Hello,

We rent throat-swab booths to hospitals, airports and event halls. We need a six-axis collaborative robot arm for them, about 500 a year, complete with what it needs to take swabs. It has to hold a 2.5 mm swab stick, feel how hard it presses in every direction, and see and light the throat.

The arm carries 5 kg at the tool flange, tooling included, at 917 mm reach. Each joint should reach at least 150°/s. With all leads connected, the elbow should turn at least 140° each way and the other joints 300°. Booths travel by van and two people lift the arm out, so keep it under 27 kg with its tools.

Our tables have four M8 threads on a 132 mm circle and two 8 mm pins on the same circle, midway between threads on opposite sides. The tool face should be ISO 9409-1-50-4-M6. A separate control cabinet supplies 48 V, and the arm may draw 200 W on average. The booth supplies the tools with 24 V and data at the table.

Patients sit within reach, so the arm has to meet ISO 10218-1. If the stop button is pressed or the power fails, it must hold its load where it is. We must also be able to free a person without drive power. Staff wipe it down all day, so we ask for IP54.

Hirers are not gentle. Our fitters must be able to open a joint and change what is worn or broken with hand tools.

We expect to pay a middling price, neither the cheapest nor a laboratory instrument. You are machine builders with a machining shop and a partner foundry. You don't cut gears or wind motors, and any special tooling has to pay for itself at 500 arms a year.

Kind regards,
Booth rental, technical purchasing

---

**What the shoulder has to hold**

At the brief's full reach the arm is stretched out level. The payload alone puts 5 kg × 9.81 × 0.917 m = 45 N m on the shoulder. With the arm's own weight I estimate 125 N m, to be confirmed on the first arm. Wrist 1 sees a load centred 60 mm beyond the flange at most √(100² + 152²) = 182 mm from its axis, which is 8.9 N m, or about 10.4 N m with the wrist's own weight.

Six equal joints would be simplest to make. Size 14 strain wave gears peak at 36 N m, less than the shoulder's payload moment. Size 25 gears throughout would be strong enough, but gear, motor and brake weigh 2.18 kg a set against 0.54 kg. Three more large sets add 4.9 kg to an arm that I expect at 24 kg, and break the 27 kg limit. So there are two sizes: large for base, shoulder and elbow, small for the three wrists.

We can't cut gears, so I buy them. Planetary gears would cost less, but they bring backlash to a tool that works in a throat, and few leave a hole through the middle for wires. The strain wave unit has a hollow centre and its own crossed roller bearing. I hold the flexspline and take the output from the circular spline, so the ratio is 202/2 = 101.

A large motor gives 1.9 N m, or about 153 N m at the joint after losses. A small one gives about 17 N m. At 3,100 rpm the large joints could reach 3,100 × 6/101 = 184°/s, and I rate them at 180. The wrists are rated at 225°/s, which needs 3,790 of their motors' 5,000 rpm.

One point isn't comfortable. The gears are rated for full life at 87 and 10 N m, and holding 5 kg at full stretch exceeds both. It stays under their mean limits of 140 and 14 N m, though a tool pointing outward, with its load 999 mm from the shoulder, makes 129 of the 140: too close until the arm is weighed. Swab work is much lighter, since the bought tool units weigh under 1 kg. The next gear size won't fit the 114 and 74 mm housings, so gear life stays open: at full stretch the large gears keep (87/125)³, a third. How often will hirers work at full load and full stretch?

**Links that pass each other**

If upper arm and forearm lay in one plane, an elbow folded to 140° would leave 40° between them. Links 82 and 73 mm thick would then overlap for the first 77.5/(2 tan 20°) = 106 mm from the elbow. I set them side by side, with axes 124 mm apart. That leaves 46 mm between the bare links, and the elbow can fold to 160°.

Each joint is a T: a barrel for the works and a neck that carries the next seam. The housings are A356, gravity cast round a sand core and bored from both ends. Solid bar would mostly become chips, and pressure-casting dies wouldn't pay at 500 arms. The upper arm is cast as well. The forearm is straight, so it is drawn 6061 tube with 3 mm wall, bonded at both ends and keyed by dowels that keep elbow and wrist parallel.

At each seam a spigot enters a collar, a dowel sets the angle and radial screws hold it. At the large joints' 200 N m peak, ten M4 share 200/0.0515 = 3.9 kN, under 400 N each. A straight driver reaches them once the rubber ring is rolled aside. At the table, one bolt on a diagonal sees 200/0.132 = 1.5 kN, which is little for M8.

**Inside a joint**

From output to cap come flange, gear, motor, brake, encoders and drive board. The wave generator has no compensating coupling, so its shaft must run true. The front bearing sits in the output flange, in a seat bored in one set-up with the gear's pilot and held within 0.015 mm of it. A retainer clamps the rear bearing, which takes the thrust both ways. The front one slides on a wave washer.

The brake acts on the motor shaft: 2 N m × 101 = 202 N m in the large joints and 30 N m in the wrists, above both holding loads. Flats on the shaft drive brake hub and wave generator, so holding doesn't rely on a press fit.

Rotor, end shield, brake and motor encoder are built on the bench as a cartridge that slides in from the cap end. A shim chosen by depth gauge sets the encoder's 0.4 mm gap. The gear and output flange go in from the front, then the encoder plate and board from behind. For service the cap comes off with two or three screws, every lead on the drive board has a plug, and the encoder hubs are held by set screws.

**Stopping, and letting someone go**

If the brakes shared the motors' 48 V, a sinking arm could generate enough to hold them open. I ask the cabinet for a second 48 V rail that no motor can feed. It alone lifts the brakes and permits the drives to switch, and the stop button opens both supplies. To free a person, this rail is fed alone, from the cabinet or a battery, and a button on each drive board lifts that brake. The button lies under the cap, which costs time. That is the price of a sealed joint without outside levers. Someone pinned can't wait for it, so each cap needs a sealed outside button, dead while the drives have power, that lifts the brake in short pulses, lest the arm drop. A helper must bear the arm meanwhile, or each pulse sinks it further onto whoever is under it.

**Wires through six turning joints**

Supply and bus run from board to board through hollow shafts. In a wrist, a full turn is spread over 108 mm of tube and grommets, or 3,330° per metre. I use loose, fine-stranded PTFE wires, which should bear slightly more. That margin is thin and needs a life test.

The tool units have jacketed cables. In a large joint's 144 mm tube these would twist 2,500° per metre, far too much for a jacket. They run outside in a 40 mm conduit, held once on the upper arm and once on the forearm, with slack loops for base, shoulder and elbow. Outside the wrists, a cable would wind itself up. From the forearm the cores therefore continue inside as twelve wires without a jacket, to a socket at the tool flange. They are soldered to the sockets at both ends, because these don't pass the wrists' 9.5 mm tubes. The run is about 6 m, too long for USB, so the camera uses Ethernet.

Toward the ends of travel I expect the conduit to bend to about 45 mm radius, tighter than it likes. Its loops or holders must change until it keeps to its maker's radius. It is a wear part, changed without opening a joint, and the controller must know where table and conduit are.

**The swab end**

A six-axis force sensor sits between flange and gripper. The tool leads are clipped on its robot side, so their pull on that side isn't measured. Each finger has a raised V that centres the 2.5 mm stick on the last axis. Camera and lamp hang beside the gripper, within 62 mm of that axis, and so pass wrist 1's barrel by 100 − 62 − 37 = 1 mm; room for play and leads has to be worked out.

**Against the brief**

- 5 kg at 917 mm (425 + 392 + 100): met for holding, on estimated weights, 125 and 10.4 N m against the motors' 153 and 17; gear life at that load is to be tested.
- Speed: met by the joints, 180 and 225°/s; beside a patient the controller must keep every part of the arm below 250 mm/s.
- Travel: met by the joints, 160° at the elbow and, where the table leaves room, 360° elsewhere; with leads connected, not shown until the conduit's bends are eased; life of conduit and twisting wires to be tested.
- Mass: not shown. 24 kg estimated with tools leaves 3 kg for the conduit and its cables, which have to be weighed.
- Table and tool faces: met in size, bolts and pins on 132 mm, M6 on 50 mm; the pin holes in both still need position tolerances.
- 48 V: met by motors and brakes. 200 W average: to be tested; it draws 4.2 A, within the 6 A fuse I ask for.
- 24 V and data: four open-ended cables at the table take 1.2 A, RS-485 and single-pair Ethernet. Does your booth offer them?
- IP54: to be tested. Each turning seam has a lipped rubber ring and each cap a foam gasket. The cover under the base would otherwise rely on the table, so it has a foam gasket too. At 0.83 mm its screw heads would touch the table; squeezed to 0.5 mm, it leaves them 0.3 mm clear. Which disinfectants do you wipe with? The ABS caps have to be tested in them.
- Holding after a stop or power failure: met for an arm at rest, 202 and 30 N m; how far it runs on from full speed is to be tested. At full stretch 202 − 125 = 77 N m is left to catch a sinking arm, and the payload's 21 J alone take 15°, so speed beside a patient must be capped: at 250 mm/s the payload has 0.16 J, which take 0.1°. The arm's own mass, the rotors and the brakes' closing time come on top, and are still to be worked out.
- Freeing a person: missed as drawn. It needs no drive power, but a cap must come off first until its button is outside; the time is to be tested.
- ISO 10218-1: missed as drawn, the rest to be tested. There are no hard stops, so software limits the travel. This and the speed cap must be safety-rated, perhaps with a second processor on each board.
- Swab, force, sight and light: provided; handling to be tested.
- Hand-tool service: met for boards, encoders and brakes of the three large joints, except the brakes' pressed-on hubs. Missed in the wrists, where the tool wires must first be unsoldered and drawn out, and for gears and motors, which have press fits. A stator is shrunk in and comes with its housing. The tool line needs plugs that pass the wrists' tubes. May your fitters change gears, motors and brake hubs as whole joints?
- Tooling and price: not costed.

**Not yet safe beside a patient**

Three things are still to be added, and the model that follows has none of them: the outside brake buttons, with their place in the caps and their pulse circuit on the drive boards; safety-rated monitoring of speed and travel; and plugs for the tool line that pass the wrists' tubes. All three hold up its release.

design.py (build123d, millimetres) builds the pieces and their assembly, and ends with product, the parts list, where each made piece names the folder of its shop programs. Its other words: bodies: what moves as one, the first standing still; joins: how the copies of a body hold; joints: a tree, each at 0 in the pose drawn; flexible: thin and springy; couples: gears, screws, belts and cables; order: each copy with the way it comes from, and how far; show: about six seconds of the product at work; stands: false if it is held, hung or bolted down; mounted: what a wall, door or bench holds; yearly: how many are made in a year; spec: the ratings, loads, sizes and flows of such a product; drives: what moves each axis; tools: tool points with their payload; unit: two parts of one bought reducer or screw; harnesses: wires and cables with their ends, holds and runs, cut to length; tolerances: datums, sizes and fits that matter, by piece. Part 1 of 4:

FILE: design.py
"""Six-axis collaborative arm, 5 kg and 917 mm reach, with force sensor, swab gripper, camera and dress pack."""

import functools
import math
from collections import defaultdict, namedtuple
from itertools import pairwise
from types import SimpleNamespace

from build123d import *


# ---------------------------------------------------------------- axes and pose
SHOULDER_HEIGHT = 122
UPPER_ARM = 425
FOREARM = 392
FOREARM_OFFSET = 52  # from the elbow's seam to the forearm's axis
LONG_NECK = 64  # of the wrist 2 housing
LEAN = 19  # upper arm, back from the vertical
DROP = 0.5  # forearm, below the level
TILT = 2  # tool, off the vertical
BASE_TURN = 14
TOOL_TURN = 14
RATIO = 101  # flexspline of 200 teeth held, circular spline of 202 as the output
FIT = 0.02  # off the radius of a spigot, and of a seat for retaining compound
SHIELD_FIT = 0.005  # off the radius of the end shield's pilot, which centres the motor shaft
SEAM_FIT = 0.01  # off the radius of a seam's spigot
PLATE_FIT = 0.05  # off the radius of the encoder plate
PRESS = 0.015  # onto the radius of the seats of wave generator and brake hub
TUBE_PRESS, KNURL = 0.02, 3  # onto that of the cable tube's seat, and the length of its straight knurl, which drives the output encoder and is drawn smooth
HUB_PRESS = 0.04  # onto that of the aluminium rotor hub, which stays tight at 90 C
JOURNAL_PRESS = 0.003  # onto that of a bearing, k5
SEAT = 0.003  # off the radius of the tube bearing's seat, K6; no bearing is tight on more than one ring
BOND = 0.05  # glue line
FLAT_PLAY = 0.1  # between the motor shaft's flats and those of wave generator and brake hub, so that the round seats alone centre them

# ---------------------------------------------------------------- the two joint sizes
# In a joint's frame Z runs from the output to the cap, and X along the neck; what is built into it stands turned by clock. Round sizes are radii.
LARGE = SimpleNamespace(
    name="Large", r=57, front=-60, neck=70, blend=10, ring=12, rim=54, slope=11,
    top=96, crown=6, cap_taper=3.4, cap_corner=5, cap_wall=2.4, bead=3.5, well=3.15, cap_posts=(90, 210, 330), clock=0,
    collar=55.5, pilot=51.5, throat=44, dowel_at=47.5, m=4, seam_screws=10, seam_screw=10,  # collar
    gear=55, seat=-29, gear_length=23.5, gear_circle=51, gear_screws=12, gear_screw=35,  # size 25 gear
    spline=42.5, spline_width=10, pitch=31.75, out_circle=38.5, out_screws=16, out_screw=25, glands=(46.5, 34.5),  # its output
    journal=15, wave=16, land=17.5, middle=16.5, brake_seat=14, shaft_bore=11.75, shoulder=13,  # motor shaft
    bearing=21, bearing_width=7, bulkhead=-19, seal=3.5, shim=20, hub=7, tube=10, tube_stock=22.225, tube_bore=8.5, tube_bearing=13.5,
    stator=42.5, shrink=0.05, stack=(-12, 6), winding=5.5, air_gap=31.5, rotor_bore=25.5,
    room=53.5, shield=(15, 22), shield_screws=(75, 180, 285), fine=3, shield_screw=12,
    brake=36, brake_length=12.5, brake_circle=32.5, brake_screw=14, flat=0.7, track=(17, 24.5), set_screw=3,
    post_circle=47, posts=(90, 210, 330), post_lengths=(22, 12, 20), plate=6, board=51,
    notch=42, notch_width=14, ways=dict(bus=343, motor=140, encoder=265, brake=45), neck_way=-4.75, lane=0,  # cable ways
    leg_pitch=7, leg=(10, -16.2, -24.4), peg=3, motor_pegs=(-10.05, 5.7),  # the bridge's transistors and shunts, and the pegs, from the Mega-Fit motor socket's pins
    onward="+48V", phase_pin=4, gauge=14, lead_pitch=2.5, amps=16, leads=dict(J1=77, J2=46, J3=72, J4=74, J5=69, J6=56, J7=57, J8=34),  # wires and their lengths
    plugs=dict(J1=(40, 11, 90), J2=(21, -20, 90), J3=(2, 25, 90), J4=(22, 23, 0), J5=(-11, -33, 0), J6=(3, -33, 0), J7=(43, -1, 90), J8=(20, -36, 0)),  # x, y and turn
    bus=dict(tube=[(2, 0, 12), (14, 0, 20), (30, -3, 21), (37, -13, 18)], J1=[(44, -11, 14), (41, 0, 23)], J2=[(30, -29, 10), (23, -26, 24)],
             J7=[(44, -7, 14)], J8=[(29, -31, 9), (22, -34, 14)], J3=[(-37, 27, 5)]),  # ways over the board
    pair=dict(by="Mini-Fit 2x3", at=(76, 0, -8), joint=(92, (58, -20, 8), (68, -30, -5)), link=(125, (108, 10, 28), (88, 30, 2))),  # the plug pair in the neck, and its two tails
)
SMALL = SimpleNamespace(
    name="Small", r=37, front=-48, neck=42, blend=7, ring=10, rim=28, slope=21,
    top=70, crown=5, cap_taper=1.8, cap_corner=4.5, cap_wall=2, bead=3, well=3.5, cap_posts=(150, 330), clock=30,
    collar=35.5, pilot=32, throat=25.5, dowel_at=28.7, m=3, seam_screws=8, seam_screw=8,  # collar
    gear=35, seat=-28, gear_length=16, gear_circle=32, gear_screws=8, gear_screw=25,  # size 14 gear
    spline=25, spline_width=6.5, pitch=17.8, out_circle=22, out_screws=8, out_screw=18, glands=(29, 19.5),  # its output
    journal=8.5, wave=9.5, land=11, middle=9.8, brake_seat=8, shaft_bore=6.75, shoulder=-3,  # motor shaft
    bearing=13, bearing_width=5, bulkhead=-21.5, seal=3, shim=11, hub=4, tube=6, tube_stock=12.7, tube_bore=4.75, tube_bearing=9,
    stator=25, shrink=0.04, stack=(-16.5, -8.5), winding=4, air_gap=17.5, rotor_bore=13,
    room=34, shield=(-1.5, 4), shield_screws=(45, 180, 255), fine=2.5, shield_screw=10,
    brake=23, brake_length=11, brake_circle=20, brake_screw=12, flat=0.4, track=(10.25, 17), set_screw=2,
    post_circle=28.5, posts=(60, 150, 240, 330), post_lengths=(20, 11, 15), plate=5.5, board=32,
    notch=26, notch_width=10, ways=dict(bus=346, motor=112, encoder=195, brake=285), neck_way=-8, lane=1.8,  # cable ways; bus and tool line share the tube
    leg_pitch=4.6, leg=(5.2, -10.5, -15.7), peg=1.7, motor_pegs=(-7.18, 2.5),  # the bridge's transistors and shunts, and the pegs, from the Nano-Fit motor socket's pins
    onward="+48V_FUSED", phase_pin=1, gauge=22, lead_pitch=1.5, amps=5, leads=dict(J1=67, J2=27, J3=74, J4=63, J5=53, J6=46, J7=71, J8=40),  # wires and their lengths
    plugs=dict(J1=(20.5, -8.25, 90), J2=(12.5, 5, 270), J3=(3.5, 15.5, 180), J4=(-1, -22.5, 0), J5=(-22, 1, 90), J6=(-18, -11, 90), J7=(12.3, 12, 0), J8=(-1, -15, 0)),  # x, y and turn
    bus=dict(tube=[(0, 0, 9), (-1, 6, 17), (6, 13, 19), (15, 9, 19), (22, -1, 18), (22, -7, 15)], J1=[(28.5, -3, 6), (28, 8, 6), (24.5, 15.5, 5)], J2=[(18, -19, 5), (14, -20, 3)],
             J7=[(27, -3, 11), (23, 9, 14), (15, 13, 14)], J8=[(17, -21, 6), (11, -20, 11), (2, -15, 14)], J3=[(-14, 26, 5), (-19, 20, 4)]),  # ways over the board
    pair=dict(by="Nano-Fit 2x3", at=(50, 0, -6), joint=(74, (37, -4, -2), (42, -19, -6)), link=(100, (84, 6, 22), (62, 20, -2))),  # the plug pair in the neck, and its two tails
)
BOARD = 1.6
PEG, PEG_AT, NANO_PITCH = 1.7, 7.18, 2.5  # of a lying Nano-Fit socket, from its front row of pins
TIE_POST, TIE_HEIGHT, TAPE_DEPTH = 330, 10, 70  # the bus is tied to the standoffs at this angle and height over the board, and taped so far inside each link's mouth
CAP_GAP, CAP_LIP, CAP_WASHER, CAP_BOSS = 0.8, 1, 0.5, 9.5
GASKET, GASKET_SQUEEZED = 3, 2.15  # closed-cell foam behind the cap's lip
CORD, GLAND = 1, 0.8  # O-rings on both faces of the gear
SLIDE_RING, SLIDE_PROUD, STRETCH, PRELOAD = 1.4, 0.3, 0.5, 0.7  # rubber rings have their free bore and width: they grip the collar and press the slide ring on the housing
LIP_HEIGHT, LIP_ROOT, LIP_TIP, LIP_LEAN = 2.2, 1, 0.6, 1  # the seam ring's lip, which takes up the scatter of the gap and the slide ring's wear
DOWEL, DOWEL_LENGTH = 3, 8  # clocks each seam
SINK = 0.3  # seam screws' heads below the collar
THIN_BEARING = 4  # width of the cable tube's bearing
WAVE_WASHER = 1  # fitted height, under the front bearing's sliding outer ring
SEAL_WIDTH, CATCH = 4, 0.3  # the bore behind the shaft seal keeps the rotor off the stator while the output flange is off
SHIM, HUB_RECESS = 1.5, 1  # under the motor encoder's hub, and over its collar
RETAINER, RETAINER_SCREWS, NIP = 1.21, 2.7, 0.2  # its screws stand so far outside the rear bearing, whose outer ring stands proud of the end shield
NIP_BAND = 0.025  # on mouth and floor of that bearing's seat, so that the narrowest ring of ISO 492 is clamped too
SHIELD_RIM = 1.5  # lengthens the end shield's pilot
COUNTER_PLATE, BRAKE_DISC, ARMATURE, BRAKE_GAP = 1.2, 2, 1.8, 0.2  # the brake, released
MAGNET, TRACK_HUB, READ_GAP, HEAD_HEIGHT, HEAD_LENGTH = 2, 3.2, 0.4, 3, 12.5  # encoders
HEAD_HOLES = ((9.5, 7), (9.5, -3))
HUB_COLLAR, SET_SCREWS, SET_SCREW_AT = 3, (180, 90), 1.2  # of the encoder hubs
SINK_AT, SINK_X, SINK_Y, SINK_FOOT, SINK_LIP, SINK_SLOT, SINK_FLOOR = -3.8, (-25, 18), (-10.5, 18), 1, 2, 17, 4  # heat bridge: its slot from the motor socket, the rest from the slot
SINK_SCREWS, SINK_GAP, GAP_PAD = (8.5, 15), 2.8, (7, 21, 2.5)  # the parts under the board squeeze the pads by a third
for s in (LARGE, SMALL):
    s.seam = s.front - s.ring  # the output flange's face
    s.out = s.seat - s.gear_length - 0.5 - s.spline_width  # the circular spline's face
    s.nose = s.out - s.bearing_width  # the outer face of the front bearing
    s.tube_stop = s.nose - WAVE_WASHER
    s.hub_end = s.seam - s.hub
    s.screw_height = s.ring / 2 - 0.2  # seam screws above the collar's root
    s.plate_z = s.shield[1] + s.post_lengths[0]
    s.board_z = s.plate_z + s.plate + s.post_lengths[1]
    s.tube_end = s.board_z + BOARD + 1
    s.boss_z = s.board_z + BOARD + s.post_lengths[2]
    s.motor_track = s.plate_z - HEAD_HEIGHT - READ_GAP
    s.out_track = s.plate_z + s.plate + HEAD_HEIGHT + READ_GAP
    s.shim_z = s.motor_track - TRACK_HUB - SHIM  # the end of the brake hub
    s.tail, s.tube_tail = s.brake_seat - 0.3, s.tube - 0.2  # shaft and cable tube under the encoder hubs
    s.rear = s.shoulder + s.bearing_width  # the back of the rear bearing
    s.tube_z = s.plate_z + s.plate + 0.5 - THIN_BEARING  # the floor of the tube bearing's seat
    s.cap_screws = [angle + s.clock for angle in s.cap_posts]
    s.lead = (s.stator + s.air_gap) / 2  # where the phases leave the winding

# ---------------------------------------------------------------- base and links
BASE_R, BASE_RIM, BASE_WAIST, BASE_EDGE = 80, 13, 42, 0.5
BASE_HEIGHT = SHOULDER_HEIGHT + LARGE.seam
BASE_BOLTS, BASE_BOLT, SCALLOP_AT, SCALLOP_R = 66, 25, 75, 16.5
TABLE = BASE_BOLT - BASE_RIM  # z = 0 lies at the tips of the base bolts; the top of the tapped table lies this much higher
COVER_R, COVER_PLAY, COVER_DEPTH, COVER, COVER_SCREWS = 59, 0.5, 4, 1.52, 55
COVER_GASKET = 0.5  # closed-cell foam, squeezed from 1; the cover screws' heads stay 0.3 off the table
BASE_ROOM, BASE_LEDGE, BASE_BORE, EARTH_AT, LUG, LOCK_WASHER = 51, 33, 37, 44, 0.8, 0.5  # the earth wire's lug lies under the washer
PAD_WIDTH, PAD_HEIGHT, SOCKET_Z, SOCKET_HOLE, SOCKET_SCREWS = 44, 37, 20, 20, 30  # size 3A bulkhead housing
PAD_DRAFT, PAD_CORNER = 2, 4
SOCKET_CUT, SOCKET_POCKET, SOCKET_CORNER, SOCKET_INSERT = 22, 12, 2.5, 21  # its square cut-out and contact insert
SOCKET_HEIGHT, HOOD, HOOD_END = 22, 30, 72
ARM_R, ARM_WALL, ARM_FLARE, ARM_MOUTH = 41, 4.5, 44, 43
ARM_LENGTH = UPPER_ARM - 2 * LARGE.neck
TUBE_D, TUBE_WALL = 73.025, 3  # 2 7/8 inch tube
TUBE_SEAT, SPIGOT_LENGTH = 34, 24  # bored in both ends
TUBE_SPIGOT = TUBE_SEAT - BOND
KEY_AT, KEY_LENGTH, KEY_PLAY = 3, 6, 0.02  # a dowel in each spigot, and a notch for it in the tube, keep elbow and wrist 1 parallel
ELBOW_REACH, ELBOW_WALL, ELBOW_LEDGE, ELBOW_BORE, ELBOW_FLAT = 78, 4.5, 9, 29, 28
FOREARM_END = 14  # from wrist 1's neck to the tube
TUBE_LENGTH = FOREARM - ELBOW_REACH - SMALL.neck - FOREARM_END

# ---------------------------------------------------------------- tool flange and tooling
FLANGE_R, FLANGE_BODY, FLANGE_LENGTH, FLANGE_LEDGE = 36.5, 30, 34, 20.5
ISO_REGISTER, ISO_RECESS, ISO_CIRCLE = 31.5, 15.75, 25  # ISO 9409-1-50-4-M6
BUTTONS, TOOL_SOCKET, PORT_Z, PORT_FACE = (240, 300), 90, -14, 35.5
TOOL_BOARD_R, TOOL_BOARD_CIRCLE, TOOL_BOARD_SCREWS = 24.5, 21.5, (20, 160, 270)
TOOL_PLUGS = dict(J1=(-10, -12, 0), J2=(-11, 7, 90), J3=(-18, -5, 0), J4=(-10, -5, 0), J7=(10, -3, 90))  # x, y and turn
TOOL_NETS = ("RS485_A", "RS485_B", "IN1", "IN0", "+24V", "OUT1", "OUT0", "GND")  # pins of the M8 socket
PORT_SEAT, PORT_WINDOW, PORT_SPOT = 14.5, 15, FLANGE_R - PORT_FACE
LINE_SOCKET, FOREARM_PORT = 130, 15.5  # the tool line's sockets: round the flange, and from the forearm tube's wrist end
PLUG_R, PLUG_KNEE, PLUG_BOOT, PLUG_TURNS = 5.5, 14, 20, dict(forearm=50, tool=-70)  # its angled M8 plugs, and the ways they point
ADAPTER_R, ADAPTER, ADAPTER_LIP = 50, 8, 3.5
SENSOR_R, SENSOR_FLANGE, SENSOR_LENGTH, SENSOR_CIRCLE, SENSOR_PILOT, SENSOR_PORT = 37, 6, 31, 44, 12, 25
SENSOR_DOWEL, SENSOR_DOWEL_AT = 4, (90, 28)  # clocks each face of the sensor; angle and radius
MOUNT_PLATE, MOUNT_LENGTH, MOUNT_CIRCLE, MOUNT_SCREWS = 9, 19, 29, (35, 145, 215, 325)
GRIPPER_X, GRIPPER_Y, GRIPPER_CORNER, GRIPPER_BODY, GRIPPER_GUIDE, GRIPPER_RAIL = 28, 56, 2, 70, 21, 4
GRIPPER_PANEL, PANEL_DEPTH = (13, 52, 2), 0.5  # width, height and corner of the recess round the status lamp
GRIPPER_SCREWS = [(x, y) for x in (-8, 8) for y in (-20, 20)]
JAW_X, JAW_Y, JAW_LENGTH, JAW_FOOT, JAW_STROKE = 9, 5, 36, 11, 13
PINION, RACK, RACK_Z = 3, 4, GRIPPER_RAIL + 6  # pitch radius, face width and height over the jaws' root
FINGER_X, FINGER_TIP_X, FINGER_ROOT, FINGER_TIP = 24, 18, 16, 6  # width and thickness, at the root and at the tip
FINGER_LENGTH, FINGER_DROP, FINGER_SCREWS, FINGER_SEAT = 39, 12, (-11, -19), 8
FINGER_POCKET, FINGER_CORNER, JAW_PLAY = JAW_LENGTH - FINGER_DROP + 0.5, 3.5, 0.1
SWAB, VEE_ROOT, VEE_TOP, VEE_WIDTH = 2.5, 0.5, 3.5, 9  # a raised V of 90 degrees centres the stick on the axis of wrist 3, clear of the jaws
VEE_LEVELS, VEE_GAP = 4, 4  # its flanks are cut away in turn, so that the two fingers mesh
JAW_GAP, JAW_SHUT = round(VEE_ROOT + SWAB / math.sqrt(2), 2), VEE_TOP / 2 + 0.05  # from the axis: on a swab, and empty
BRACKET_FRONT, BRACKET_PLATE, BRACKET_FOOT, BRACKET_DEPTH, BRACKET_DROP = -15, 7, 6, 24, 16
BRACKET_CORNER = 5  # inside corners
BRACKET_OUTLINE = [(0, 0), (45, 0), (45, -22), (33, -22), (33, -48), (26, -48), (26, -82), (0, -82)]  # within 62 of the tool's axis, to pass wrist 1
BLOCK_PROUD, BLOCK_CORNER, BLOCK_WIDTH, BLOCK_STEP = 5, 6, 33, 2.5  # the top block stands proud of the plate; its outer end is stepped back and rounded
BLOCK_HEIGHT = -BRACKET_OUTLINE[2][1]
BRACKET_SCREWS = (-12, -44)
CAMERA_OUTLINE = [(15, -2), (15, -46), (26, -46), (26, -58), (44, -58), (45, -23), (41, -23), (41, -2)]
CAMERA_DEPTH, CAMERA_EDGE, CAMERA_LID, LID_SCREWS = 18, 1.5, 3, ((19, -6), (37, -6), (30, -54), (40, -54))  # its lid lies at the back
LENS_AT, LENS_STEPS, LENS_FLUTES = (34, -58), ((8, 4), (6.5, 10), (4.5, 13), (3.7, 22)), 16  # radius and end of holder, focus ring, collar and barrel
LAMP_AT, LAMP_SIZE, LAMP_EDGE, LAMP_FINS, BEZEL_R, BEZEL_LENGTH = (16.5, -68), (18, 26, 16), 2.5, 4, 6.5, 9
CAMERA_OUTLET, LAMP_OUTLET, BOOT_R, BOOT_LENGTH = (28, -2, -9), (11.5, -55, -10), 3.2, 6  # where their leads leave through a boot
CAMERA_RIBS, RIB_PITCH, RIB_GAP, RIB_DEPTH = (45, -30), 4.5, 2, 5  # three grooves leave cooling ribs on the camera's outer side
CAMERA_SCREWS, LAMP_SCREWS = ((20, -7), (22, -29), (22, -40)), ((11, -70), (11, -77), (22, -71))

# ---------------------------------------------------------------- dress pack
CONDUIT_D, CONDUIT_BORE = 40, 30  # size M40; a thicker one kinks as the elbow folds
HOLDER_FOOT, HOLDER_END, HOLDER_R, HOLDER_WIDTH = -44, 39, 33, 30  # from its bore
BALL_R, BALL_WIDTH, BALL_SEAT, HOLDER_MOUTH = 25, 20, 12, 31.5  # a ball grips the conduit, and is clamped at a slant in the holder, whose mouths are flared
# Each holder's bore from the link's axis, the holder's turn on its saddle, and the conduit's slant in it; both lead the elbow's loop out behind the arm
HOLDER_AT, HOLDER_TURN, ASKEW = dict(Arm=116, Forearm=134), dict(Arm=-17, Forearm=30), dict(Arm=(-20, -12, 0), Forearm=(10, -26, 0))
LINER, LINER_WIDTH, BAND, BAND_WIDTH = 3, 32, 0.8, 12
SADDLE, SADDLE_WIDTH, HOLDER_SCREWS = 2, 50, 26
ARM_CLAMP, ARM_CLAMP_LEAN, FOREARM_CLAMP, FOREARM_CLAMP_LEAN = 212, -28, 276, 27
CLAMP_LOCK = dict(Arm=240, Forearm=179)  # where the T-bolts lie, round from the holder
CUFF_LENGTH, CUFF_WALL, CUFF_NECK, CUFF_END, BUNDLE = 48, 2, 7, 34, 9
CUFF_AT, CUFF_LEAN = (-354, 45, 494), (17, 198, 0)
HANK_AT, HANK_TURN, HANK_LEAN, HANK_STRANDS, HANK_SPLAY = (-338, 55, 392), 24, -20, 4, 22  # where its strands cross, side by side
HANK_BACK = 75  # the side of the cuff to which it is tied
BOOTH_AT, BOOTH_TURN, BOOTH_RISE = (420, 200), 103, 10  # where the conduit comes onto the table, and the way it points
CLIP_D, CLIP_WIDTH, CLIP_BAND, CLIP_SCREW, CLIP_END = 8, 10, 1.2, 12, 17  # nylon P-clip
CLIP_AT, CLIP_TURN = 90, 45  # its screw in the sensor adapter's rim, so that the leads' pull stays off the sensor's measuring side
WASHER = 0.8  # ISO 7089, M4

# ---------------------------------------------------------------- features
THREAD = {2: 0.4, 2.5: 0.45, 3: 0.5, 4: 0.7, 5: 0.8, 6: 1, 8: 1.25, 12: 0.75}  # pitch; M12 is a fine panel thread
CLEAR = {2: 2.4, 2.5: 2.9, 3: 3.4, 4: 4.5, 5: 5.5, 6: 6.6, 8: 9}
CAP_HEAD = {2: (3.8, 1.5), 2.5: (4.5, 2), 3: (5.5, 2.5), 4: (7, 3), 5: (8.5, 4), 6: (10, 5), 8: (13, 6)}  # diameter and key
BUTTON_HEAD = {2.5: 4.7, 3: 5.7, 6: 10.5}
POINT = 0.3  # a drill's point, in diameters
FLIP = Rot(180, 0, 0)
UP = (Align.CENTER, Align.CENTER, Align.MIN)
DOWN = (Align.CENTER, Align.CENTER, Align.MAX)
# A pattern of holes. Each place has its Z out of the face; kind is drill, ream or tap; head is a counterbore's diameter and depth.
Holes = namedtuple("Holes", "kind d depth places through head sink", defaults=(False, None, None))


def frame(origin, x, z):
    return Location(Plane(origin=origin, x_dir=x, z_dir=z))


def even(count, start=0):
    return [start + k * 360 / count for k in range(count)]


def polar(angle, radius, z=0):
    return Rot(0, 0, angle) * Pos(radius, 0, z)


def circle(radius, angles, z, under=False):
    return [polar(a, radius, z) * (FLIP if under else Location()) for a in angles]


def radial(radius, angles, z):
    return [polar(a, radius, z) * Rot(0, 90, 0) for a in angles]


def corners(points):
    """An outline whose corners (a, b, c) are chamfered by c."""
    out = []
    for k, p in enumerate(points):
        for q in (points[k - 1], points[(k + 1) % len(points)]) if len(p) == 3 else [None]:
            t = p[2] / math.dist(p[:2], q[:2]) if q else 0
            out.append((p[0] + t * (q[0] - p[0]), p[1] + t * (q[1] - p[1])) if q else p)
    return out


def turned(points, mode=Mode.ADD, at=Location()):
    """Revolves a half section (radius, z) about the Z axis of at."""
    with BuildSketch(Plane.XZ) as half:
        Polygon(*corners(points), align=None)
    revolve(half.sketch.moved(at), at.z_axis, mode=mode)


def ring(inner, outer, z0, z1, chamfer=None):
    return [(r, z, chamfer) if chamfer else (r, z) for r, z in ((inner, z0), (outer, z0), (outer, z1), (inner, z1))]


def pilot_hole(holes):
    """Diameter and full depth of the drill that goes first."""
    if holes.kind == "tap":
        d = holes.d - THREAD[holes.d]
        return round(d, 2 if d < 3 else 1), holes.depth + (0 if holes.through else 2 * THREAD[holes.d])
    return (holes.d - 0.2, holes.depth + 0.55 * (not holes.through)) if holes.kind == "ream" else (holes.d, holes.depth)


def drill(*patterns):
    for holes in patterns:
        r, (core, deep) = holes.d / 2, pilot_hole(holes)
        mouth = [(r, 0.2)]
        if holes.head:
            mouth = [(holes.head[0] / 2, 0.2), (holes.head[0] / 2, -holes.head[1]), (r, -holes.head[1])]
        if holes.sink:
            mouth = [(holes.sink / 2 + 0.2, 0.2), (r, r - holes.sink / 2)]
        floor = [(core / 2, -holes.depth), (core / 2, -deep)] if deep > holes.depth else []
        with BuildPart() as cutter:
            turned([(0, 0.2), *mouth, (r, -holes.depth), *floor, (0, -deep - (0 if holes.through else POINT * core))])
        with Locations(*holes.places):
            add(cutter.part, mode=Mode.SUBTRACT)


def round_piece(points):
    with BuildPart() as piece:
        turned(points)
    return piece.part


def notches(s, angles, start):
    """Cable ways: round-ended slots from the radius start out through the rim."""
    with BuildSketch() as slots:
        with Locations(*[polar(angle, start + s.r / 2) for angle in angles]):
            SlotOverall(s.r, s.notch_width)
    return slots.sketch


# ---------------------------------------------------------------- the seam between two modules
# A collar takes the spigot of the next piece; a dowel clocks it, and radial screws under the seam ring hold it
def seam_angles(s):
    return even(s.seam_screws, 180 / s.seam_screws)


def collar_section(s):
    return [(s.pilot, 0), (s.collar, 0), (s.collar, s.ring - 0.5, 0.3), (s.pilot, s.ring - 0.5, 0.5)]


def collar_holes(s, at):
    places = [at * p for p in radial(s.collar, seam_angles(s), s.screw_height)]
    return dict(seam=Holes("drill", CLEAR[s.m], s.collar - s.pilot + 1, places, True, sink=round(2.24 * s.m + 2 * SINK, 2)),
                dowel=Holes("ream", DOWEL + 0.1, DOWEL_LENGTH / 2 + 0.5, [at * Pos(s.dowel_at, 0, 0)]))


def spigot_holes(s, at, bore=None):
    places = [at * p for p in radial(s.pilot - SEAM_FIT, seam_angles(s), s.screw_height)]
    depth = s.pilot - bore + 0.5 if bore else s.seam_screw - (s.collar - s.pilot) + 1.5
    return dict(seam=Holes("tap", s.m, depth, places, bool(bore)),
                dowel=Holes("ream", DOWEL - 0.02, DOWEL_LENGTH / 2, [at * Pos(s.dowel_at, 0, 0) * FLIP]))


def neck_frame(neck):
    return frame((neck, 0, 0), (0, 1, 0), (1, 0, 0))


def rim_plane(s, lift=0):
    return Plane(Pos(0, 0, s.rim) * Rot(0, -s.slope, 0)).offset(lift)


def seam_ring_section(s):
    bore, tip = s.collar - STRETCH, s.ring - SLIDE_RING + PRELOAD
    root = tip - LIP_HEIGHT
    return [(bore + LIP_LEAN, tip), (bore, root), (bore, 0), (s.r + SLIDE_PROUD, 0), (s.r + SLIDE_PROUD, root), (bore + LIP_ROOT, root), (bore + LIP_LEAN + LIP_TIP, tip)]


def make_seam_ring(s):
    return round_piece(seam_ring_section(s))


def slide_ring_section(s):
    return ring(s.collar + 0.15, s.r + SLIDE_PROUD, 0, SLIDE_RING)


def make_slide_ring(s):
    return round_piece(slide_ring_section(s))


def make_link_band(s):
    return round_piece(ring(s.collar - STRETCH, s.r + 0.2, 0, s.ring + PRELOAD))


# ---------------------------------------------------------------- housing and cap
@functools.cache
def housing_skin(s_name, neck):
    """Barrel and neck, blended, before their ends are cut."""
    s = LARGE if s_name == LARGE.name else SMALL
    with BuildPart() as skin:
        Cylinder(s.r, 3.2 * s.r, rotation=(0, 0, 180))
        taper, end = 1.5 / neck, neck + 2 * s.ring
        turned([(0, 0), (s.r - 1.5, 0), (s.r - 1.5 + taper * end, end), (0, end)], at=frame((0, 0, 0), (0, 0, -1), (1, 0, 0)))
        fillet(skin.edges().filter_by(GeomType.BSPLINE), s.blend)
    return skin.part


def housing_bore(s, stock=0):
    """From the front: gear seat, relief for the flexspline and its O-ring, seal, stator, and the room for brake and boards. stock stays on the last two."""
    relief, seal, catch = s.seat + GLAND, s.land + s.seal, s.land + CATCH
    stator, room, ledge = s.stator - stock, s.room - stock, s.shield[0] + stock
    return [(s.r, s.front), (s.gear, s.front, 0.5), (s.gear, s.seat), (s.glands[0], s.seat), (s.glands[0], relief), (seal, relief, 0.4), (seal, relief + SEAL_WIDTH),
            (catch, relief + SEAL_WIDTH), (catch, s.bulkhead, 0.4), (s.stator - 1.2, s.bulkhead), (s.stator - 1.2, s.stack[0]),
            (stator - s.shrink, s.stack[0]), (stator - s.shrink, s.stack[1]), (stator, s.stack[1] + 1), (stator, ledge, 0.4 + 2 * stock), (room, ledge), (room, s.top)]


def neck_room(s, neck):
    """The cored hollow of the neck, which opens into the rear room over the motor's wall"""
    threads, wall = s.seat + 4 * s.m + 1, s.stator + 4
    with BuildPart() as room:
        turned([(0, 10 - neck), (s.throat, 10 - neck), (s.throat, s.ring), (0, s.ring)], at=frame((neck, 0, 0), (0, 0, 1), (1, 0, 0)))
        turned([(0, -s.r), (s.gear + 3, -s.r), (s.gear + 2, threads), (wall, threads + 4, 2), (wall, s.shield[0] + 3), (0, s.shield[0] + 3)], Mode.SUBTRACT, Rot(0, 0, 180))
    return room.part


def housing_holes(s, neck):
    return dict(gear=Holes("tap", s.m, s.gear_screw - s.gear_length + 1.2, circle(s.gear_circle, even(s.gear_screws, 180 / s.gear_screws + s.clock), s.seat, True)),
                shield=Holes("tap", s.fine, 6, circle(s.post_circle + 0.5, [angle + s.clock for angle in s.shield_screws], s.shield[0])),
                **collar_holes(s, neck_frame(neck)))


def make_housing(s, neck):
    with BuildPart() as housing:
        add(housing_skin(s.name, neck))
        split(bisect_by=Plane.XY.offset(s.front))
        split(bisect_by=rim_plane(s), keep=Keep.BOTTOM)
        split(bisect_by=Plane.YZ.offset(neck), keep=Keep.BOTTOM)
        turned(collar_section(s), at=neck_frame(neck))
        turned([(0, s.front - 1), (s.r, s.front - 1), *housing_bore(s), (0, s.top)], Mode.SUBTRACT, Rot(0, 0, 180))
        add(neck_room(s, neck), mode=Mode.SUBTRACT)
        drill(*housing_holes(s, neck).values())
    return housing.part


def cap_dome(s, wall=0):
    low = s.rim - s.r * math.tan(math.radians(s.slope)) - 2
    with BuildPart() as dome:
        with BuildSketch(Plane.XZ) as half:
            with BuildLine():
                edge, crown = (s.r - s.cap_taper - wall, s.top - s.crown - wall), (0, s.top - wall)
                Polyline(crown, (0, low), (s.r - 0.2 - wall, low), edge)
                TangentArc(crown, edge, tangent=(1, 0))
            make_face()
            fillet(half.vertices().sort_by_distance(edge)[0], s.cap_corner - wall)
        revolve(axis=Axis.Z)
    return dome.part


def cap_skirt(s, r):
    """One degree of draft."""
    return [(0, 0), (r + s.rim / 57, 0), (r - (s.top - s.rim) / 57, s.top), (0, s.top)]


def cap_outside(s):
    """Dome, bead along the slanted seam, and the wells of the screws."""
    with BuildPart() as outside:
        turned(cap_skirt(s, s.r + CAP_LIP))
        split(bisect_by=rim_plane(s, CAP_GAP + s.bead), keep=Keep.BOTTOM)
        fillet(outside.faces().sort_by(Axis.Z)[-1].edges(), 0.9)
        add(cap_dome(s))
        split(bisect_by=rim_plane(s, CAP_GAP))
        hole, floor = CLEAR[s.fine] / 2, s.boss_z + s.cap_wall
        for place in circle(s.post_circle, s.cap_screws, 0):
            turned([(0, s.boss_z), (hole, s.boss_z), (hole + 0.05, floor), (s.well, floor), (s.well + 0.3, s.top), (0, s.top)], Mode.SUBTRACT, place)
    return outside.part


def cap_inside(s):
    with BuildPart() as inside:
        turned(cap_skirt(s, s.r))  # rebate for the gasket
        split(bisect_by=rim_plane(s, GASKET_SQUEEZED), keep=Keep.BOTTOM)
        add(cap_dome(s, s.cap_wall))
        with BuildSketch(Plane.XY.offset(s.boss_z)):  # bosses that stand on the posts
            with Locations(*circle(s.post_circle + 5, s.cap_screws, 0)):
                SlotCenterToCenter(10, CAP_BOSS)
        extrude(amount=s.top - s.boss_z, taper=-2, mode=Mode.SUBTRACT)
    return inside.part


def make_cap(s):
    with BuildPart() as cap:
        add(cap_outside(s))
        add(cap_inside(s), mode=Mode.SUBTRACT)
    return cap.part


def gasket_ellipses(s):
    return [(r / math.cos(math.radians(s.slope)), r) for r in (s.r - 0.4, s.room + 0.1)]


def make_gasket(s):
    outer, inner = gasket_ellipses(s)
    with BuildPart() as gasket:
        with BuildSketch():
            Ellipse(*outer)
            Ellipse(*inner, mode=Mode.SUBTRACT)
        extrude(amount=GASKET)
    return gasket.part


# ---------------------------------------------------------------- made pieces inside a joint
def motor_shaft_seats(s):
    """Radius, start and end of the ground seats: front bearing, wave generator, seal, rotor hub, rear bearing, brake hub and encoder."""
    radii = s.journal + JOURNAL_PRESS, s.wave + PRESS, s.land - FIT, s.middle + HUB_PRESS, s.journal + JOURNAL_PRESS, s.brake_seat + PRESS, s.tail - FIT / 2
    steps = s.nose + 0.3, s.out, s.out + s.spline_width, s.stack[0] - 3, s.shoulder, s.rear - 0.3, s.shim_z - 0.5, s.motor_track + HUB_COLLAR
    return [(r, *span) for r, span in zip(radii, pairwise(steps))]


def motor_shaft_section(s, stock=0):
    front, wave, seal, hub, rear, brake, tail = ([(round(r, 1) + stock if stock else r, z) for z in span] for r, *span in motor_shaft_seats(s))
    return [(s.shaft_bore, front[0][1], 0.3), (*front[0], 0.4 + stock), front[1], (*wave[0], 0.25 + stock), wave[1], (*seal[0], 0.6 + stock), seal[1],
            hub[0], (*hub[1], 0.4 + stock), rear[0], (*rear[1], min(0.25 + stock, (s.journal - s.brake_seat) / 2)), *brake, tail[0], (*tail[1], 0.3 + stock), (s.shaft_bore, tail[1][1])]


def make_motor_shaft(s):
    with BuildPart() as shaft:
        turned(motor_shaft_section(s))
        with Locations(*circle(s.brake_seat - s.flat + 1, even(2), s.rear - 0.3)):  # flats that drive the brake hub
            Box(2, s.brake_seat, s.top, align=UP, mode=Mode.SUBTRACT)
        with Locations(*circle(s.wave - s.flat + 1, even(2), s.out + s.spline_width)):  # flats that drive the wave generator
            Box(2, s.wave, s.top, align=DOWN, mode=Mode.SUBTRACT)
    return shaft.part


def rotor_hub_section(s):
    a, b = s.stack[0] - 2, s.stack[1] + 2
    return [(s.middle, a - 1, 0.3), (s.rotor_bore + 1, a - 1), (s.rotor_bore + 1, a), (s.rotor_bore - BOND, a), (s.rotor_bore - BOND, b, 0.4), (s.middle, b, 0.3)]


def make_rotor_hub(s):
    return round_piece(rotor_hub_section(s))


def end_shield_section(s):
    (a, b), low, rim, pilot = s.shield, s.shoulder + NIP, s.shoulder - SHIELD_RIM, s.stator - SHIELD_FIT
    return [(s.bearing, low, 0.4), (s.stator - 1.2, low), (s.stator - 1.2, rim), (pilot, rim, 0.3), (pilot, a), (s.room - 1, a, 0.5), (s.room - 1, b, 0.5),
            (s.bearing - 1.5, b), (s.bearing - 1.5, s.rear), (s.bearing, s.rear)]


def retainer_screws(s, z, under=False):
    return circle(s.bearing + RETAINER_SCREWS, even(3, s.ways["motor"] + 30), z, under)


def retainer_radii(s):
    return s.bearing - 1.5, s.bearing + RETAINER_SCREWS + 2.8


def retainer_holes(s):
    return Holes("drill", CLEAR[2.5], RETAINER, retainer_screws(s, 0, True), True)


def make_bearing_retainer(s):
    """Clamps the rear bearing in the end shield, which so takes the wave generator's thrust both ways."""
    with BuildPart() as retainer:
        turned(ring(*retainer_radii(s), 0, RETAINER))
        drill(retainer_holes(s))
    return retainer.part


def brake_angles(s):
    return even(3, s.ways["motor"] + 60)


def end_shield_holes(s):
    a, b = s.shield
    return dict(screws=Holes("drill", CLEAR[s.fine], b - a, circle(s.post_circle + 0.5, s.shield_screws, b), True),
                posts=Holes("tap", s.fine, b - a, circle(s.post_circle, s.posts, b), True),
                brake=Holes("tap", s.fine, b - s.shoulder, circle(s.brake_circle, brake_angles(s), b), True),
                retainer=Holes("tap", 2.5, b - s.shoulder, retainer_screws(s, b), True))


def end_shield_ways(s):
    """Angle and start. The bus comes in at the neck and slants over to its tie."""
    return {0: s.stator + 1, s.ways["bus"]: s.stator + 1, s.ways["motor"]: s.lead - 3}


def make_end_shield(s):
    with BuildPart() as shield:
        turned(end_shield_section(s))
        for angle, start in end_shield_ways(s).items():
            extrude(notches(s, [angle], start), s.top, both=True, mode=Mode.SUBTRACT)
        drill(*end_shield_holes(s).values())
    return shield.part


def output_flange_section(s, stock=0):
    """The shaft's front bearing sits in it, beside the wave generator, and is centred by the circular spline's own pilot. stock stays on these two seats."""
    back, hub, pilot, bearing = s.front - 1, s.bearing + 3.5, s.spline - FIT / 2 - stock, s.bearing - stock
    return [(s.tube, s.hub_end, 0.3), (hub, s.hub_end, 2), (hub, s.seam), (s.pilot - SEAM_FIT, s.seam, 0.6), (s.pilot - SEAM_FIT, back, 0.5), (pilot, back, 0.4 + stock),
            (pilot, s.out), (s.glands[1], s.out), (s.glands[1], s.out - GLAND), (bearing, s.out - GLAND, 0.4 + stock), (bearing, s.tube_stop), (s.tube, s.tube_stop, 0.2)]


def output_flange_holes(s):
    return dict(gear=Holes("drill", CLEAR[s.m], s.out - s.seam, circle(s.out_circle, even(s.out_screws), s.seam, True), True),
                **spigot_holes(s, Pos(0, 0, s.seam)))


def make_output_flange(s):
    with BuildPart() as flange:
        turned(output_flange_section(s))
        drill(*output_flange_holes(s).values())
    return flange.part


def cable_tube_section(s):
    seat, stock, tail = s.tube_z + THIN_BEARING, s.tube_stock / 2, s.tube_tail - FIT / 2
    return [(s.tube_bore, s.hub_end, 0.4), (s.tube + TUBE_PRESS, s.hub_end, 0.3), (s.tube + TUBE_PRESS, s.tube_stop), (stock, s.tube_stop), (stock, s.tube_z - 0.5),
            (s.tube, s.tube_z - 0.5), (s.tube, seat - 0.9), (tail, seat - 0.4), (tail, s.tube_end, 0.3), (s.tube_bore, s.tube_end, 0.4)]


def make_cable_tube(s):
    return round_piece(cable_tube_section(s))


def hub_collar(s, bore):
    return bore + s.set_screw + 0.2


def ring_seat(s):
    """The magnet ring's track lies on z = 0 and looks up."""
    inner, outer = s.track
    return [(outer - 1, -TRACK_HUB), (outer - 1, -MAGNET), (inner - FIT, -MAGNET), (inner - FIT, -0.3)]


def motor_hub(s):
    """Section and set screws. Its back rests on the shim that sets the gap to the read head."""
    bore, collar = s.tail, hub_collar(s, s.tail)
    return ([(bore, -TRACK_HUB, 0.1), *ring_seat(s), (collar, 0), (collar, HUB_COLLAR, 0.3), (bore, HUB_COLLAR, 0.2)],
            Holes("tap", 2, collar - bore + 0.2, radial(collar, SET_SCREWS, SET_SCREW_AT), True))


def output_hub(s):
    """Section and set screws. Its nose rests on the tube bearing's inner ring, which sets the gap to the read head."""
    bore, collar, nose, back = s.tube_tail, hub_collar(s, s.tube_tail), s.out_track - s.tube_z - THIN_BEARING, -TRACK_HUB - HUB_COLLAR
    return ([(bore, back, 0.2), (collar, back, 0.3), (collar, -TRACK_HUB), *ring_seat(s), (s.track[0] - 0.3, 0), (s.tube + 0.9, 0), (s.tube + 0.9, nose), (bore, nose, 0.3)],
            Holes("tap", 2, collar - bore + 0.2, radial(collar, SET_SCREWS, -TRACK_HUB - SET_SCREW_AT), True))


def make_encoder_hub(section, set_screws):
    with BuildPart() as hub:
        turned(section)
        drill(set_screws)
    return hub.part


def encoder_plate_section(s):
    """Its rim is centred in the housing, and gives it the heat of the board."""
    a, b, rim, recess = s.plate_z, s.plate_z + s.plate, s.room - PLATE_FIT, hub_collar(s, s.tail) + 1
    return [(s.tube_bearing - 0.8, a + HUB_RECESS), (recess, a + HUB_RECESS), (recess, a), (rim, a, 0.5), (rim, b, 0.4),
            (s.tube_bearing - SEAT, b, 0.3), (s.tube_bearing - SEAT, s.tube_z), (s.tube_bearing - 0.8, s.tube_z)]


HEAT_BRIDGE, SINK_HEIGHT = Pos(*LARGE.plugs["J3"][:2], LARGE.plate_z + LARGE.plate) * Pos(SINK_AT, 0), LARGE.post_lengths[1] - SINK_GAP
SINK_HOLES = Holes("drill", CLEAR[3], SINK_FLOOR, [Pos(0, y, SINK_FLOOR) for y in SINK_SCREWS], True)


def make_heat_bridge():
    """Stands on a large joint's encoder plate and reaches over the encoder ring, under the transistors and shunts."""
    (left, right), (near, far) = SINK_X, SINK_Y
    with BuildPart() as bridge:
        with BuildSketch(Plane.YZ.offset(left)):
            Polygon((SINK_FOOT, 0), (far, 0), (far, SINK_HEIGHT), (near, SINK_HEIGHT), (near, SINK_HEIGHT - SINK_LIP), (SINK_FOOT, SINK_HEIGHT - SINK_LIP), align=None)
        extrude(amount=right - left)
        with Locations((0, 0, SINK_FLOOR)):  # slot for the screws' heads and the motor socket's pins and pegs
            Box(SINK_SLOT, 2 * far, SINK_HEIGHT, align=UP, mode=Mode.SUBTRACT)
        drill(SINK_HOLES)
    return bridge.part


def make_gap_pad():
    with BuildPart() as pad:
        Box(*GAP_PAD, align=UP)
    return pad.part


def read_heads(s):
    """The motor's head hangs under the plate, the output's stands on it."""
    at = s.track[1] - 5.5
    return [polar(s.ways["encoder"], at, s.plate_z) * FLIP, polar(s.ways["encoder"], at, s.plate_z + s.plate)]


def encoder_plate_holes(s):
    top = s.plate_z + s.plate
    spots = [(head * Pos(*p)).position for head in read_heads(s) for p in HEAD_HOLES]
    return dict(posts=Holes("drill", CLEAR[s.fine], s.plate, circle(s.post_circle, s.posts, top), True),
                heads=Holes("tap", 2, s.plate, [Pos(p.X, p.Y, top) for p in spots], True),
                **(dict(bridge=Holes("tap", 3, s.plate, [HEAT_BRIDGE * Pos(0, y) for y in SINK_SCREWS], True)) if s is LARGE else {}))


def make_encoder_plate(s):
    with BuildPart() as plate:
        turned(encoder_plate_section(s))
        extrude(notches(s, s.ways.values(), s.notch), s.top, mode=Mode.SUBTRACT)
        drill(*encoder_plate_holes(s).values())
    return plate.part


def pegs(plug, rows=1):
    x, y, turn = plug
    return [Pos(x, y) * Rot(0, 0, turn) * Pos(PEG_AT + (rows - 1) * NANO_PITCH / 2, side * NANO_PITCH / 2) for side in (-1, 1)]


def motor_pegs(s):
    (x, y, _), (ahead, aside) = s.plugs["J3"], s.motor_pegs
    return [(x + ahead, y + side * aside) for side in (-1, 1)]


def make_drive_board(s):
    with BuildPart() as board:
        with BuildSketch():
            Circle(s.board)
            Circle(s.tube + 1, mode=Mode.SUBTRACT)
            add(notches(s, s.ways.values(), s.notch), mode=Mode.SUBTRACT)
            with Locations(*circle(s.post_circle, s.posts, 0)):
                Circle(s.fine / 2 + 0.1, mode=Mode.SUBTRACT)
            with Locations(*motor_pegs(s)):
                Circle(s.peg / 2, mode=Mode.SUBTRACT)
            if s is SMALL:
                with Locations(*pegs(s.plugs["J1"], rows=2), *pegs(s.plugs["J2"])):
                    Circle(PEG / 2, mode=Mode.SUBTRACT)
        extrude(amount=BOARD)
    return board.part


# ---------------------------------------------------------------- bought pieces inside a joint
def gear_holes(s):
    return Holes("drill", CLEAR[s.m], s.gear_length, circle(s.gear_circle, even(s.gear_screws, 180 / s.gear_screws), s.seat - s.gear_length, True), True)


def spline_threads(s):
    return Holes("tap", s.m, 2 * s.m, circle(s.out_circle, even(s.out_screws), s.out + s.spline_width, True), True)


def make_flexspline(s):
    wall, brim = s.pitch - 0.6, s.seat - s.m + 1
    with BuildPart() as hat:
        turned([(wall, s.out + 1), (s.pitch, s.out + 1), (s.pitch, s.seat - 1.4, 0.5), (s.spline + 2, s.seat - 1.4), (s.spline + 2, brim), (s.gear - FIT / 2, brim),
                (s.gear - FIT / 2, s.seat, 0.5), (s.spline + 2, s.seat), (s.spline + 2, s.seat - 0.8), (wall, s.seat - 0.8, 0.8)])
        drill(gear_holes(s))
    return hat.part


def make_roller_outer_ring(s):
    with BuildPart() as outer:
        turned(ring(s.spline + 0.8, s.gear - FIT / 2, s.seat - s.gear_length, s.seat - s.m + 1, 0.3))
        drill(gear_holes(s))
    return outer.part


def make_roller_inner_ring(s):
    with BuildPart() as inner:
        turned(ring(s.pitch + 1, s.spline + 0.7, s.out + s.spline_width, s.seat - s.m, 0.3))
        drill(spline_threads(s))
    return inner.part


def make_circular_spline(s):
    with BuildPart() as spline:
        turned(ring(s.pitch + 0.1, s.spline - FIT / 2, s.out, s.out + s.spline_width, 0.4))
        drill(Holes("drill", CLEAR[s.m], s.spline_width, circle(s.out_circle, even(s.out_screws), s.out, True), True))
    return spline.part


def make_wave_generator(s):
    """Pressed over two flats of the shaft, up to the seal's land: the flats carry the torque of motor and brake, and the fit holds the gear's thrust."""
    a, b, race, core, lead_in = s.out + 1.5, s.out + s.spline_width, s.pitch - 0.7, s.wave - s.flat, s.flat + 0.3
    with BuildPart() as generator:
        turned([(core, a, lead_in), (0.78 * race, a), (0.78 * race, a + 1), (0.93 * race, a + 1), (0.93 * race, a), (race, a, 0.3),
                (race, b, 0.3), (core, b, lead_in)])
        with BuildSketch(Plane.XY.offset(a)):
            Circle(s.wave)
            Rectangle(2 * (core + FLAT_PLAY), 2 * s.land, mode=Mode.INTERSECT)
        extrude(amount=b - a, mode=Mode.SUBTRACT)
    return generator.part


def make_stator(s):
    with BuildPart() as stack:
        turned(ring(s.air_gap, s.stator, *s.stack, 0.3))
        with Locations(*circle(s.air_gap, even(18), s.stack[0])):  # slot mouths
            Box(2.4, 1.2, s.stack[1] - s.stack[0], align=UP, mode=Mode.SUBTRACT)
    return stack.part


def make_windings(s):
    with BuildPart() as windings:
        for z, way in zip(s.stack, (-1, 1)):
            end = z + way * s.winding
            turned([(s.air_gap + 1.3, z), (s.stator - 1.8, z), (s.stator - 1.8, end, 1.2), (s.air_gap + 1.3, end, 1.2)])
    return windings.part


def make_rotor(s):
    with BuildPart() as rotor:
        turned(ring(s.rotor_bore, s.air_gap - 0.6, s.stack[0] - 2, s.stack[1] + 2, 0.3))
        with Locations(*circle(s.air_gap - 0.6, even(16), 0)):  # gaps between the magnets
            Box(3, 0.6, s.top, mode=Mode.SUBTRACT)
    return rotor.part

def make_bearing_ring(bore, outside, width, outer):
    land, middle = bore + (outside - bore) / 3 + 0.04 * outer, width / 2
    groove = [(land, 0), (land, middle - 1), (land - 0.4, middle - 0.6), (land - 0.4, middle + 0.6), (land, middle + 1), (land, width)]
    seat = outside if outer else bore
    return round_piece([*groove, (seat, width, 0.3), (seat, 0, 0.3)])


def make_wave_washer(s):
    return round_piece(ring(s.bearing - 1.8, s.bearing - 0.3, 0, WAVE_WASHER))  # flat, at its fitted height


def make_shaft_seal(s):
    w, shaft, outer = SEAL_WIDTH, s.land, s.land + s.seal
    return round_piece([(shaft + 0.6, 0), (outer, 0, 0.3), (outer, w, 0.3), (outer - 1, w), (outer - 1, 1.2), (shaft + 1.3, 1.2), (shaft + 1, w - 0.6), (shaft - 0.04, w - 0.8), (shaft - 0.04, w - 1.4)])


def make_o_ring(gland):
    with BuildPart() as seal:
        Torus(gland - CORD / 2, CORD / 2)
    return seal.part


def make_grommet(s):
    """Keeps the twisting wires off the mouth of the cable tube; its sleeve has its free size."""
    bore, grip = s.tube_bore - 0.7, s.tube_bore + 0.15
    return round_piece([(bore, -5), (grip, -5, 0.4), (grip, 0), (s.tube - 0.1, 0), (s.tube - 0.1, 1.5, 0.4), (bore, 1.5, 0.8)])


def make_brake_magnet(s):
    """Counter plate, spacer sleeves and coil body, from the mounting face up."""
    room = BRAKE_DISC + BRAKE_GAP + ARMATURE
    with BuildPart() as magnet:
        turned(ring(s.brake_seat + 3.5, s.brake, 0, COUNTER_PLATE))
        turned(ring(s.brake_seat + 3.5, s.brake, COUNTER_PLATE + room, s.brake_length, 0.3))
        with Locations(*circle(s.brake_circle, brake_angles(s), COUNTER_PLATE)):
            Cylinder(s.fine - 0.2, room, align=UP)
        drill(Holes("drill", CLEAR[s.fine], s.brake_length, circle(s.brake_circle, brake_angles(s), s.brake_length), True, (CAP_HEAD[s.fine][0] + 0.5, s.fine + 0.5)))
    return magnet.part


def make_brake_armature(s):
    face = COUNTER_PLATE + BRAKE_DISC + BRAKE_GAP
    with BuildPart() as armature:
        turned(ring(s.brake_seat + 3.5, s.brake, face, face + ARMATURE))
        with Locations(*circle(s.brake_circle, brake_angles(s), 0)):
            Cylinder(s.fine - 0.2, s.brake_length, align=UP, mode=Mode.SUBTRACT)
    return armature.part


def brake_spline(s, play=0):
    root = s.journal + 1.3
    with BuildSketch() as spline:
        Circle(root + play)
        with PolarLocations(root, 12):
            Rectangle(1.8 + 2 * play, s.fine + 2 * play)
    return spline.sketch


def make_brake_hub(s):
    """Pressed over the shaft's two flats, up to the rear bearing's inner ring."""
    start, end = s.rear - s.shield[1], s.shim_z - s.shield[1]
    with BuildPart() as hub:
        extrude(brake_spline(s), end)
        Cylinder(s.journal + 1.2, -start, align=DOWN)
        with BuildSketch(Plane.XY.offset(start)):
            Circle(s.brake_seat)
            Rectangle(2 * (s.brake_seat - s.flat + FLAT_PLAY), 2 * s.journal, mode=Mode.INTERSECT)
        extrude(amount=end - start, mode=Mode.SUBTRACT)
        turned([(0, start), (s.brake_seat + 0.3, start), (s.brake_seat - s.flat, start + s.flat + 0.3), (0, start + s.flat + 0.3)], Mode.SUBTRACT)
    return hub.part


def make_brake_disc(s):
    """Floats on the hub's spline, so that the springs squeeze it between armature and counter plate."""
    with BuildPart() as disc:
        with BuildSketch(Plane.XY.offset(COUNTER_PLATE + BRAKE_GAP / 2)):
            Circle(s.brake_circle - s.fine - 0.3)
            add(brake_spline(s, 0.03), mode=Mode.SUBTRACT)
        extrude(amount=BRAKE_DISC)
    return disc.part


def make_encoder_shim(s):
    return round_piece(ring(s.brake_seat, s.shim, 0, SHIM))


def make_encoder_ring(s):
    return round_piece(ring(*s.track, -MAGNET, 0, 0.3))


def make_read_head():
    with BuildPart() as head:
        Box(HEAD_LENGTH, 19, BOARD, align=(Align.MIN, Align.CENTER, Align.MIN))
        with Locations((3, 0, BOARD)):  # sensor chip
            Box(5, 7, HEAD_HEIGHT - BOARD, align=UP)
        drill(Holes("drill", CLEAR[2], BOARD, [Pos(*p, BOARD) for p in HEAD_HOLES], True))
    return head.part


def standoffs(s):
    """Length and stud of the standoffs under the encoder plate, under the board and under the cap."""
    return dict(zip(("plate", "board", "cap"), zip(s.post_lengths, (5, 12, 6))))


def make_standoff(s, under):
    length, stud = standoffs(s)[under]
    with BuildPart() as standoff:
        with BuildSketch():
            RegularPolygon((s.fine + 2.5) / 2, 6, major_radius=False, rotation=30)
        extrude(amount=length)
        Cylinder(s.fine / 2, stud, align=DOWN)
        drill(Holes("tap", s.fine, 7, [Pos(0, 0, length)], True))
    return standoff.part


# ---------------------------------------------------------------- standard parts
def screw(head, d, length, key, top):
    with BuildPart() as body:
        turned([(0, -length), (d / 2, -length, 0.12 * d), *head, (0, top)])
        with BuildSketch(Plane.XY.offset(top)):
            RegularPolygon(key / 2, 6, major_radius=False)
        extrude(amount=-0.45 * d, mode=Mode.SUBTRACT)
    return body.part


def make_cap_screw(d, length):
    across, key = CAP_HEAD[d]
    return screw([(d / 2, 0), (across / 2, 0), (across / 2, d, 0.1 * d)], d, length, key, d)


def make_countersunk_screw(d, length):
    return screw([(d / 2, -0.62 * d), (1.12 * d, 0)], d, length, (d + 1) / 2, 0)


def make_button_screw(d, length):
    r = BUTTON_HEAD[d] / 2
    return screw([(d / 2, 0), (r, 0), (r, 0.1 * d), (0.75 * d, 0.37 * d), (0.45 * d, 0.55 * d)], d, length, (d + 1) / 2, 0.55 * d)


def make_set_screw(d, length):
    return screw([(d / 2, 0)], d, length, 0.45 * d, 0)


def make_washer(bore, outside, thickness):
    return round_piece(ring(bore / 2, outside / 2, 0, thickness))


def make_dowel(d, length):
    return round_piece([(0, 0), (d / 2, 0, 0.1 * d), (d / 2, length, 0.1 * d), (0, length)])


# ---------------------------------------------------------------- base
BASE_SEAM = Pos(0, 0, BASE_HEIGHT)
SOCKET = frame((BASE_R, 0, SOCKET_Z), (0, 1, 0), (1, 0, 0))


def base_skin():
    with BuildPart() as skin:
        with BuildSketch(Plane.XZ):
            with BuildLine():
                waist, edge = (LARGE.r + 0.3, BASE_WAIST), (BASE_R - 2, BASE_RIM + 3)
                Polyline(waist, (LARGE.r, BASE_HEIGHT), (0, BASE_HEIGHT), (0, 0), (BASE_R, 0), (BASE_R - 0.5, BASE_RIM + 1.5), edge)
                RadiusArc(edge, waist, 32)
            make_face()
        revolve(axis=Axis.Z)
        with BuildSketch(Plane.YZ.offset(BASE_R)) as pad:  # the socket's pad
            Trapezoid(PAD_WIDTH + 2, PAD_HEIGHT, 90 - PAD_DRAFT, align=(Align.CENTER, Align.MIN))
            fillet(pad.vertices().group_by(Axis.Y)[-1], PAD_CORNER)
        extrude(amount=-BASE_R / 2)
        with Locations(*circle(SCALLOP_AT, even(4, 45), BASE_RIM)):  # seats of the bolts
            Cone(SCALLOP_R, SCALLOP_R + 0.9, BASE_WAIST - BASE_RIM, align=UP, mode=Mode.SUBTRACT)
    return skin.part


def base_bore():
    heads = BASE_HEIGHT - LARGE.m - 1.5
    return [(BASE_R, 0), (COVER_R, 0, 0.5), (COVER_R, COVER_DEPTH), (BASE_ROOM, COVER_DEPTH), (BASE_ROOM, BASE_LEDGE), (BASE_BORE, BASE_LEDGE),
            (BASE_BORE, heads), (LARGE.throat, heads), (LARGE.throat, BASE_HEIGHT)]


def base_holes():
    return dict(bolts=Holes("drill", CLEAR[8], BASE_RIM, circle(BASE_BOLTS, even(4, 45), BASE_RIM), True),
                pins=Holes("ream", 8, 8, circle(BASE_BOLTS, (90, 270), 0, True)),
                cover=Holes("tap", 3, 7, circle(COVER_SCREWS, even(4, 60), COVER_DEPTH, True)),
                earth=Holes("tap", 4, 8, circle(EARTH_AT, [90], BASE_LEDGE, True)),
                socket=Holes("tap", 3, 8, [SOCKET * Pos(x * SOCKET_SCREWS / 2, 0) for x in (-1, 1)]),
                way=Holes("drill", SOCKET_HOLE, BASE_R - BASE_ROOM + 2, [SOCKET], True),
                **collar_holes(LARGE, BASE_SEAM))


def make_base():
    with BuildPart() as base:
        add(base_skin())
        foot, pad = base.faces().sort_by(Axis.Z)[0], base.faces().sort_by(Axis.X)[-1]
        chamfer(foot.edges() + pad.edges().sort_by(Axis.Z)[1:], BASE_EDGE)
        turned(collar_section(LARGE), at=BASE_SEAM)
        turned([(0, -1), (BASE_R, -1), *base_bore(), (0, BASE_HEIGHT)], Mode.SUBTRACT)
        drill(*base_holes().values())
        with BuildSketch(Plane(SOCKET)):
            RectangleRounded(SOCKET_CUT, SOCKET_CUT, SOCKET_CORNER)
        extrude(amount=-SOCKET_POCKET, mode=Mode.SUBTRACT)
    return base.part


def base_cover_holes():
    return Holes("drill", CLEAR[3], COVER, circle(COVER_SCREWS, even(4, 60), COVER), True)


def make_base_cover():
    with BuildPart() as cover:
        Cylinder(COVER_R - COVER_PLAY, COVER, align=UP)
        drill(base_cover_holes())
    return cover.part


def make_base_gasket():
    """Drawn at its squeezed thickness."""
    with BuildPart() as gasket:
        turned(ring(BASE_ROOM + COVER_PLAY, COVER_R - COVER_PLAY, 0, COVER_GASKET))
        drill(base_cover_holes())
    return gasket.part


def make_base_socket():
    with BuildPart() as socket:
        with BuildSketch():
            RectangleRounded(40, 28, 4)
        extrude(amount=3)
        with BuildSketch():
            RectangleRounded(23, 23, 3)
        extrude(amount=SOCKET_HEIGHT)
        with BuildSketch():  # contact insert
            RectangleRounded(SOCKET_INSERT, SOCKET_INSERT, 2)
        extrude(amount=-4)
        with Locations((0, 13, 16)):  # locking lever
            Box(20, 3, 10)
        drill(Holes("drill", CLEAR[3], 3, [Pos(x * SOCKET_SCREWS / 2, 0, 3) for x in (-1, 1)], True))
    return socket.part


def make_tie_mount():
    with BuildPart() as mount:
        Box(12.5, 12.5, 1.5, align=UP)
        Box(7, 4, 4, align=UP)
        with Locations((0, 0, 1.5)):
            Box(3.5, 4, 1.4, align=UP, mode=Mode.SUBTRACT)
    return mount.part


def make_base_plug():
    """Hood and cable gland."""
    with BuildPart() as plug:
        with BuildSketch(Plane.XY.offset(SOCKET_HEIGHT)):
            RectangleRounded(27, 27, 4)
        extrude(amount=HOOD, taper=2)
        turned([(0, SOCKET_HEIGHT), (9, SOCKET_HEIGHT), (9, HOOD_END, 3), (0, HOOD_END)])
        for start, length in ((0, 3), (7, 8)):
            with BuildSketch(Plane.XY.offset(SOCKET_HEIGHT + HOOD + start)):
                RegularPolygon(12, 6)
            extrude(amount=length)
    return plug.part


# ---------------------------------------------------------------- links
ARM_ENDS = (Location(), Pos(0, 0, ARM_LENGTH) * Rot(0, 180, 0))
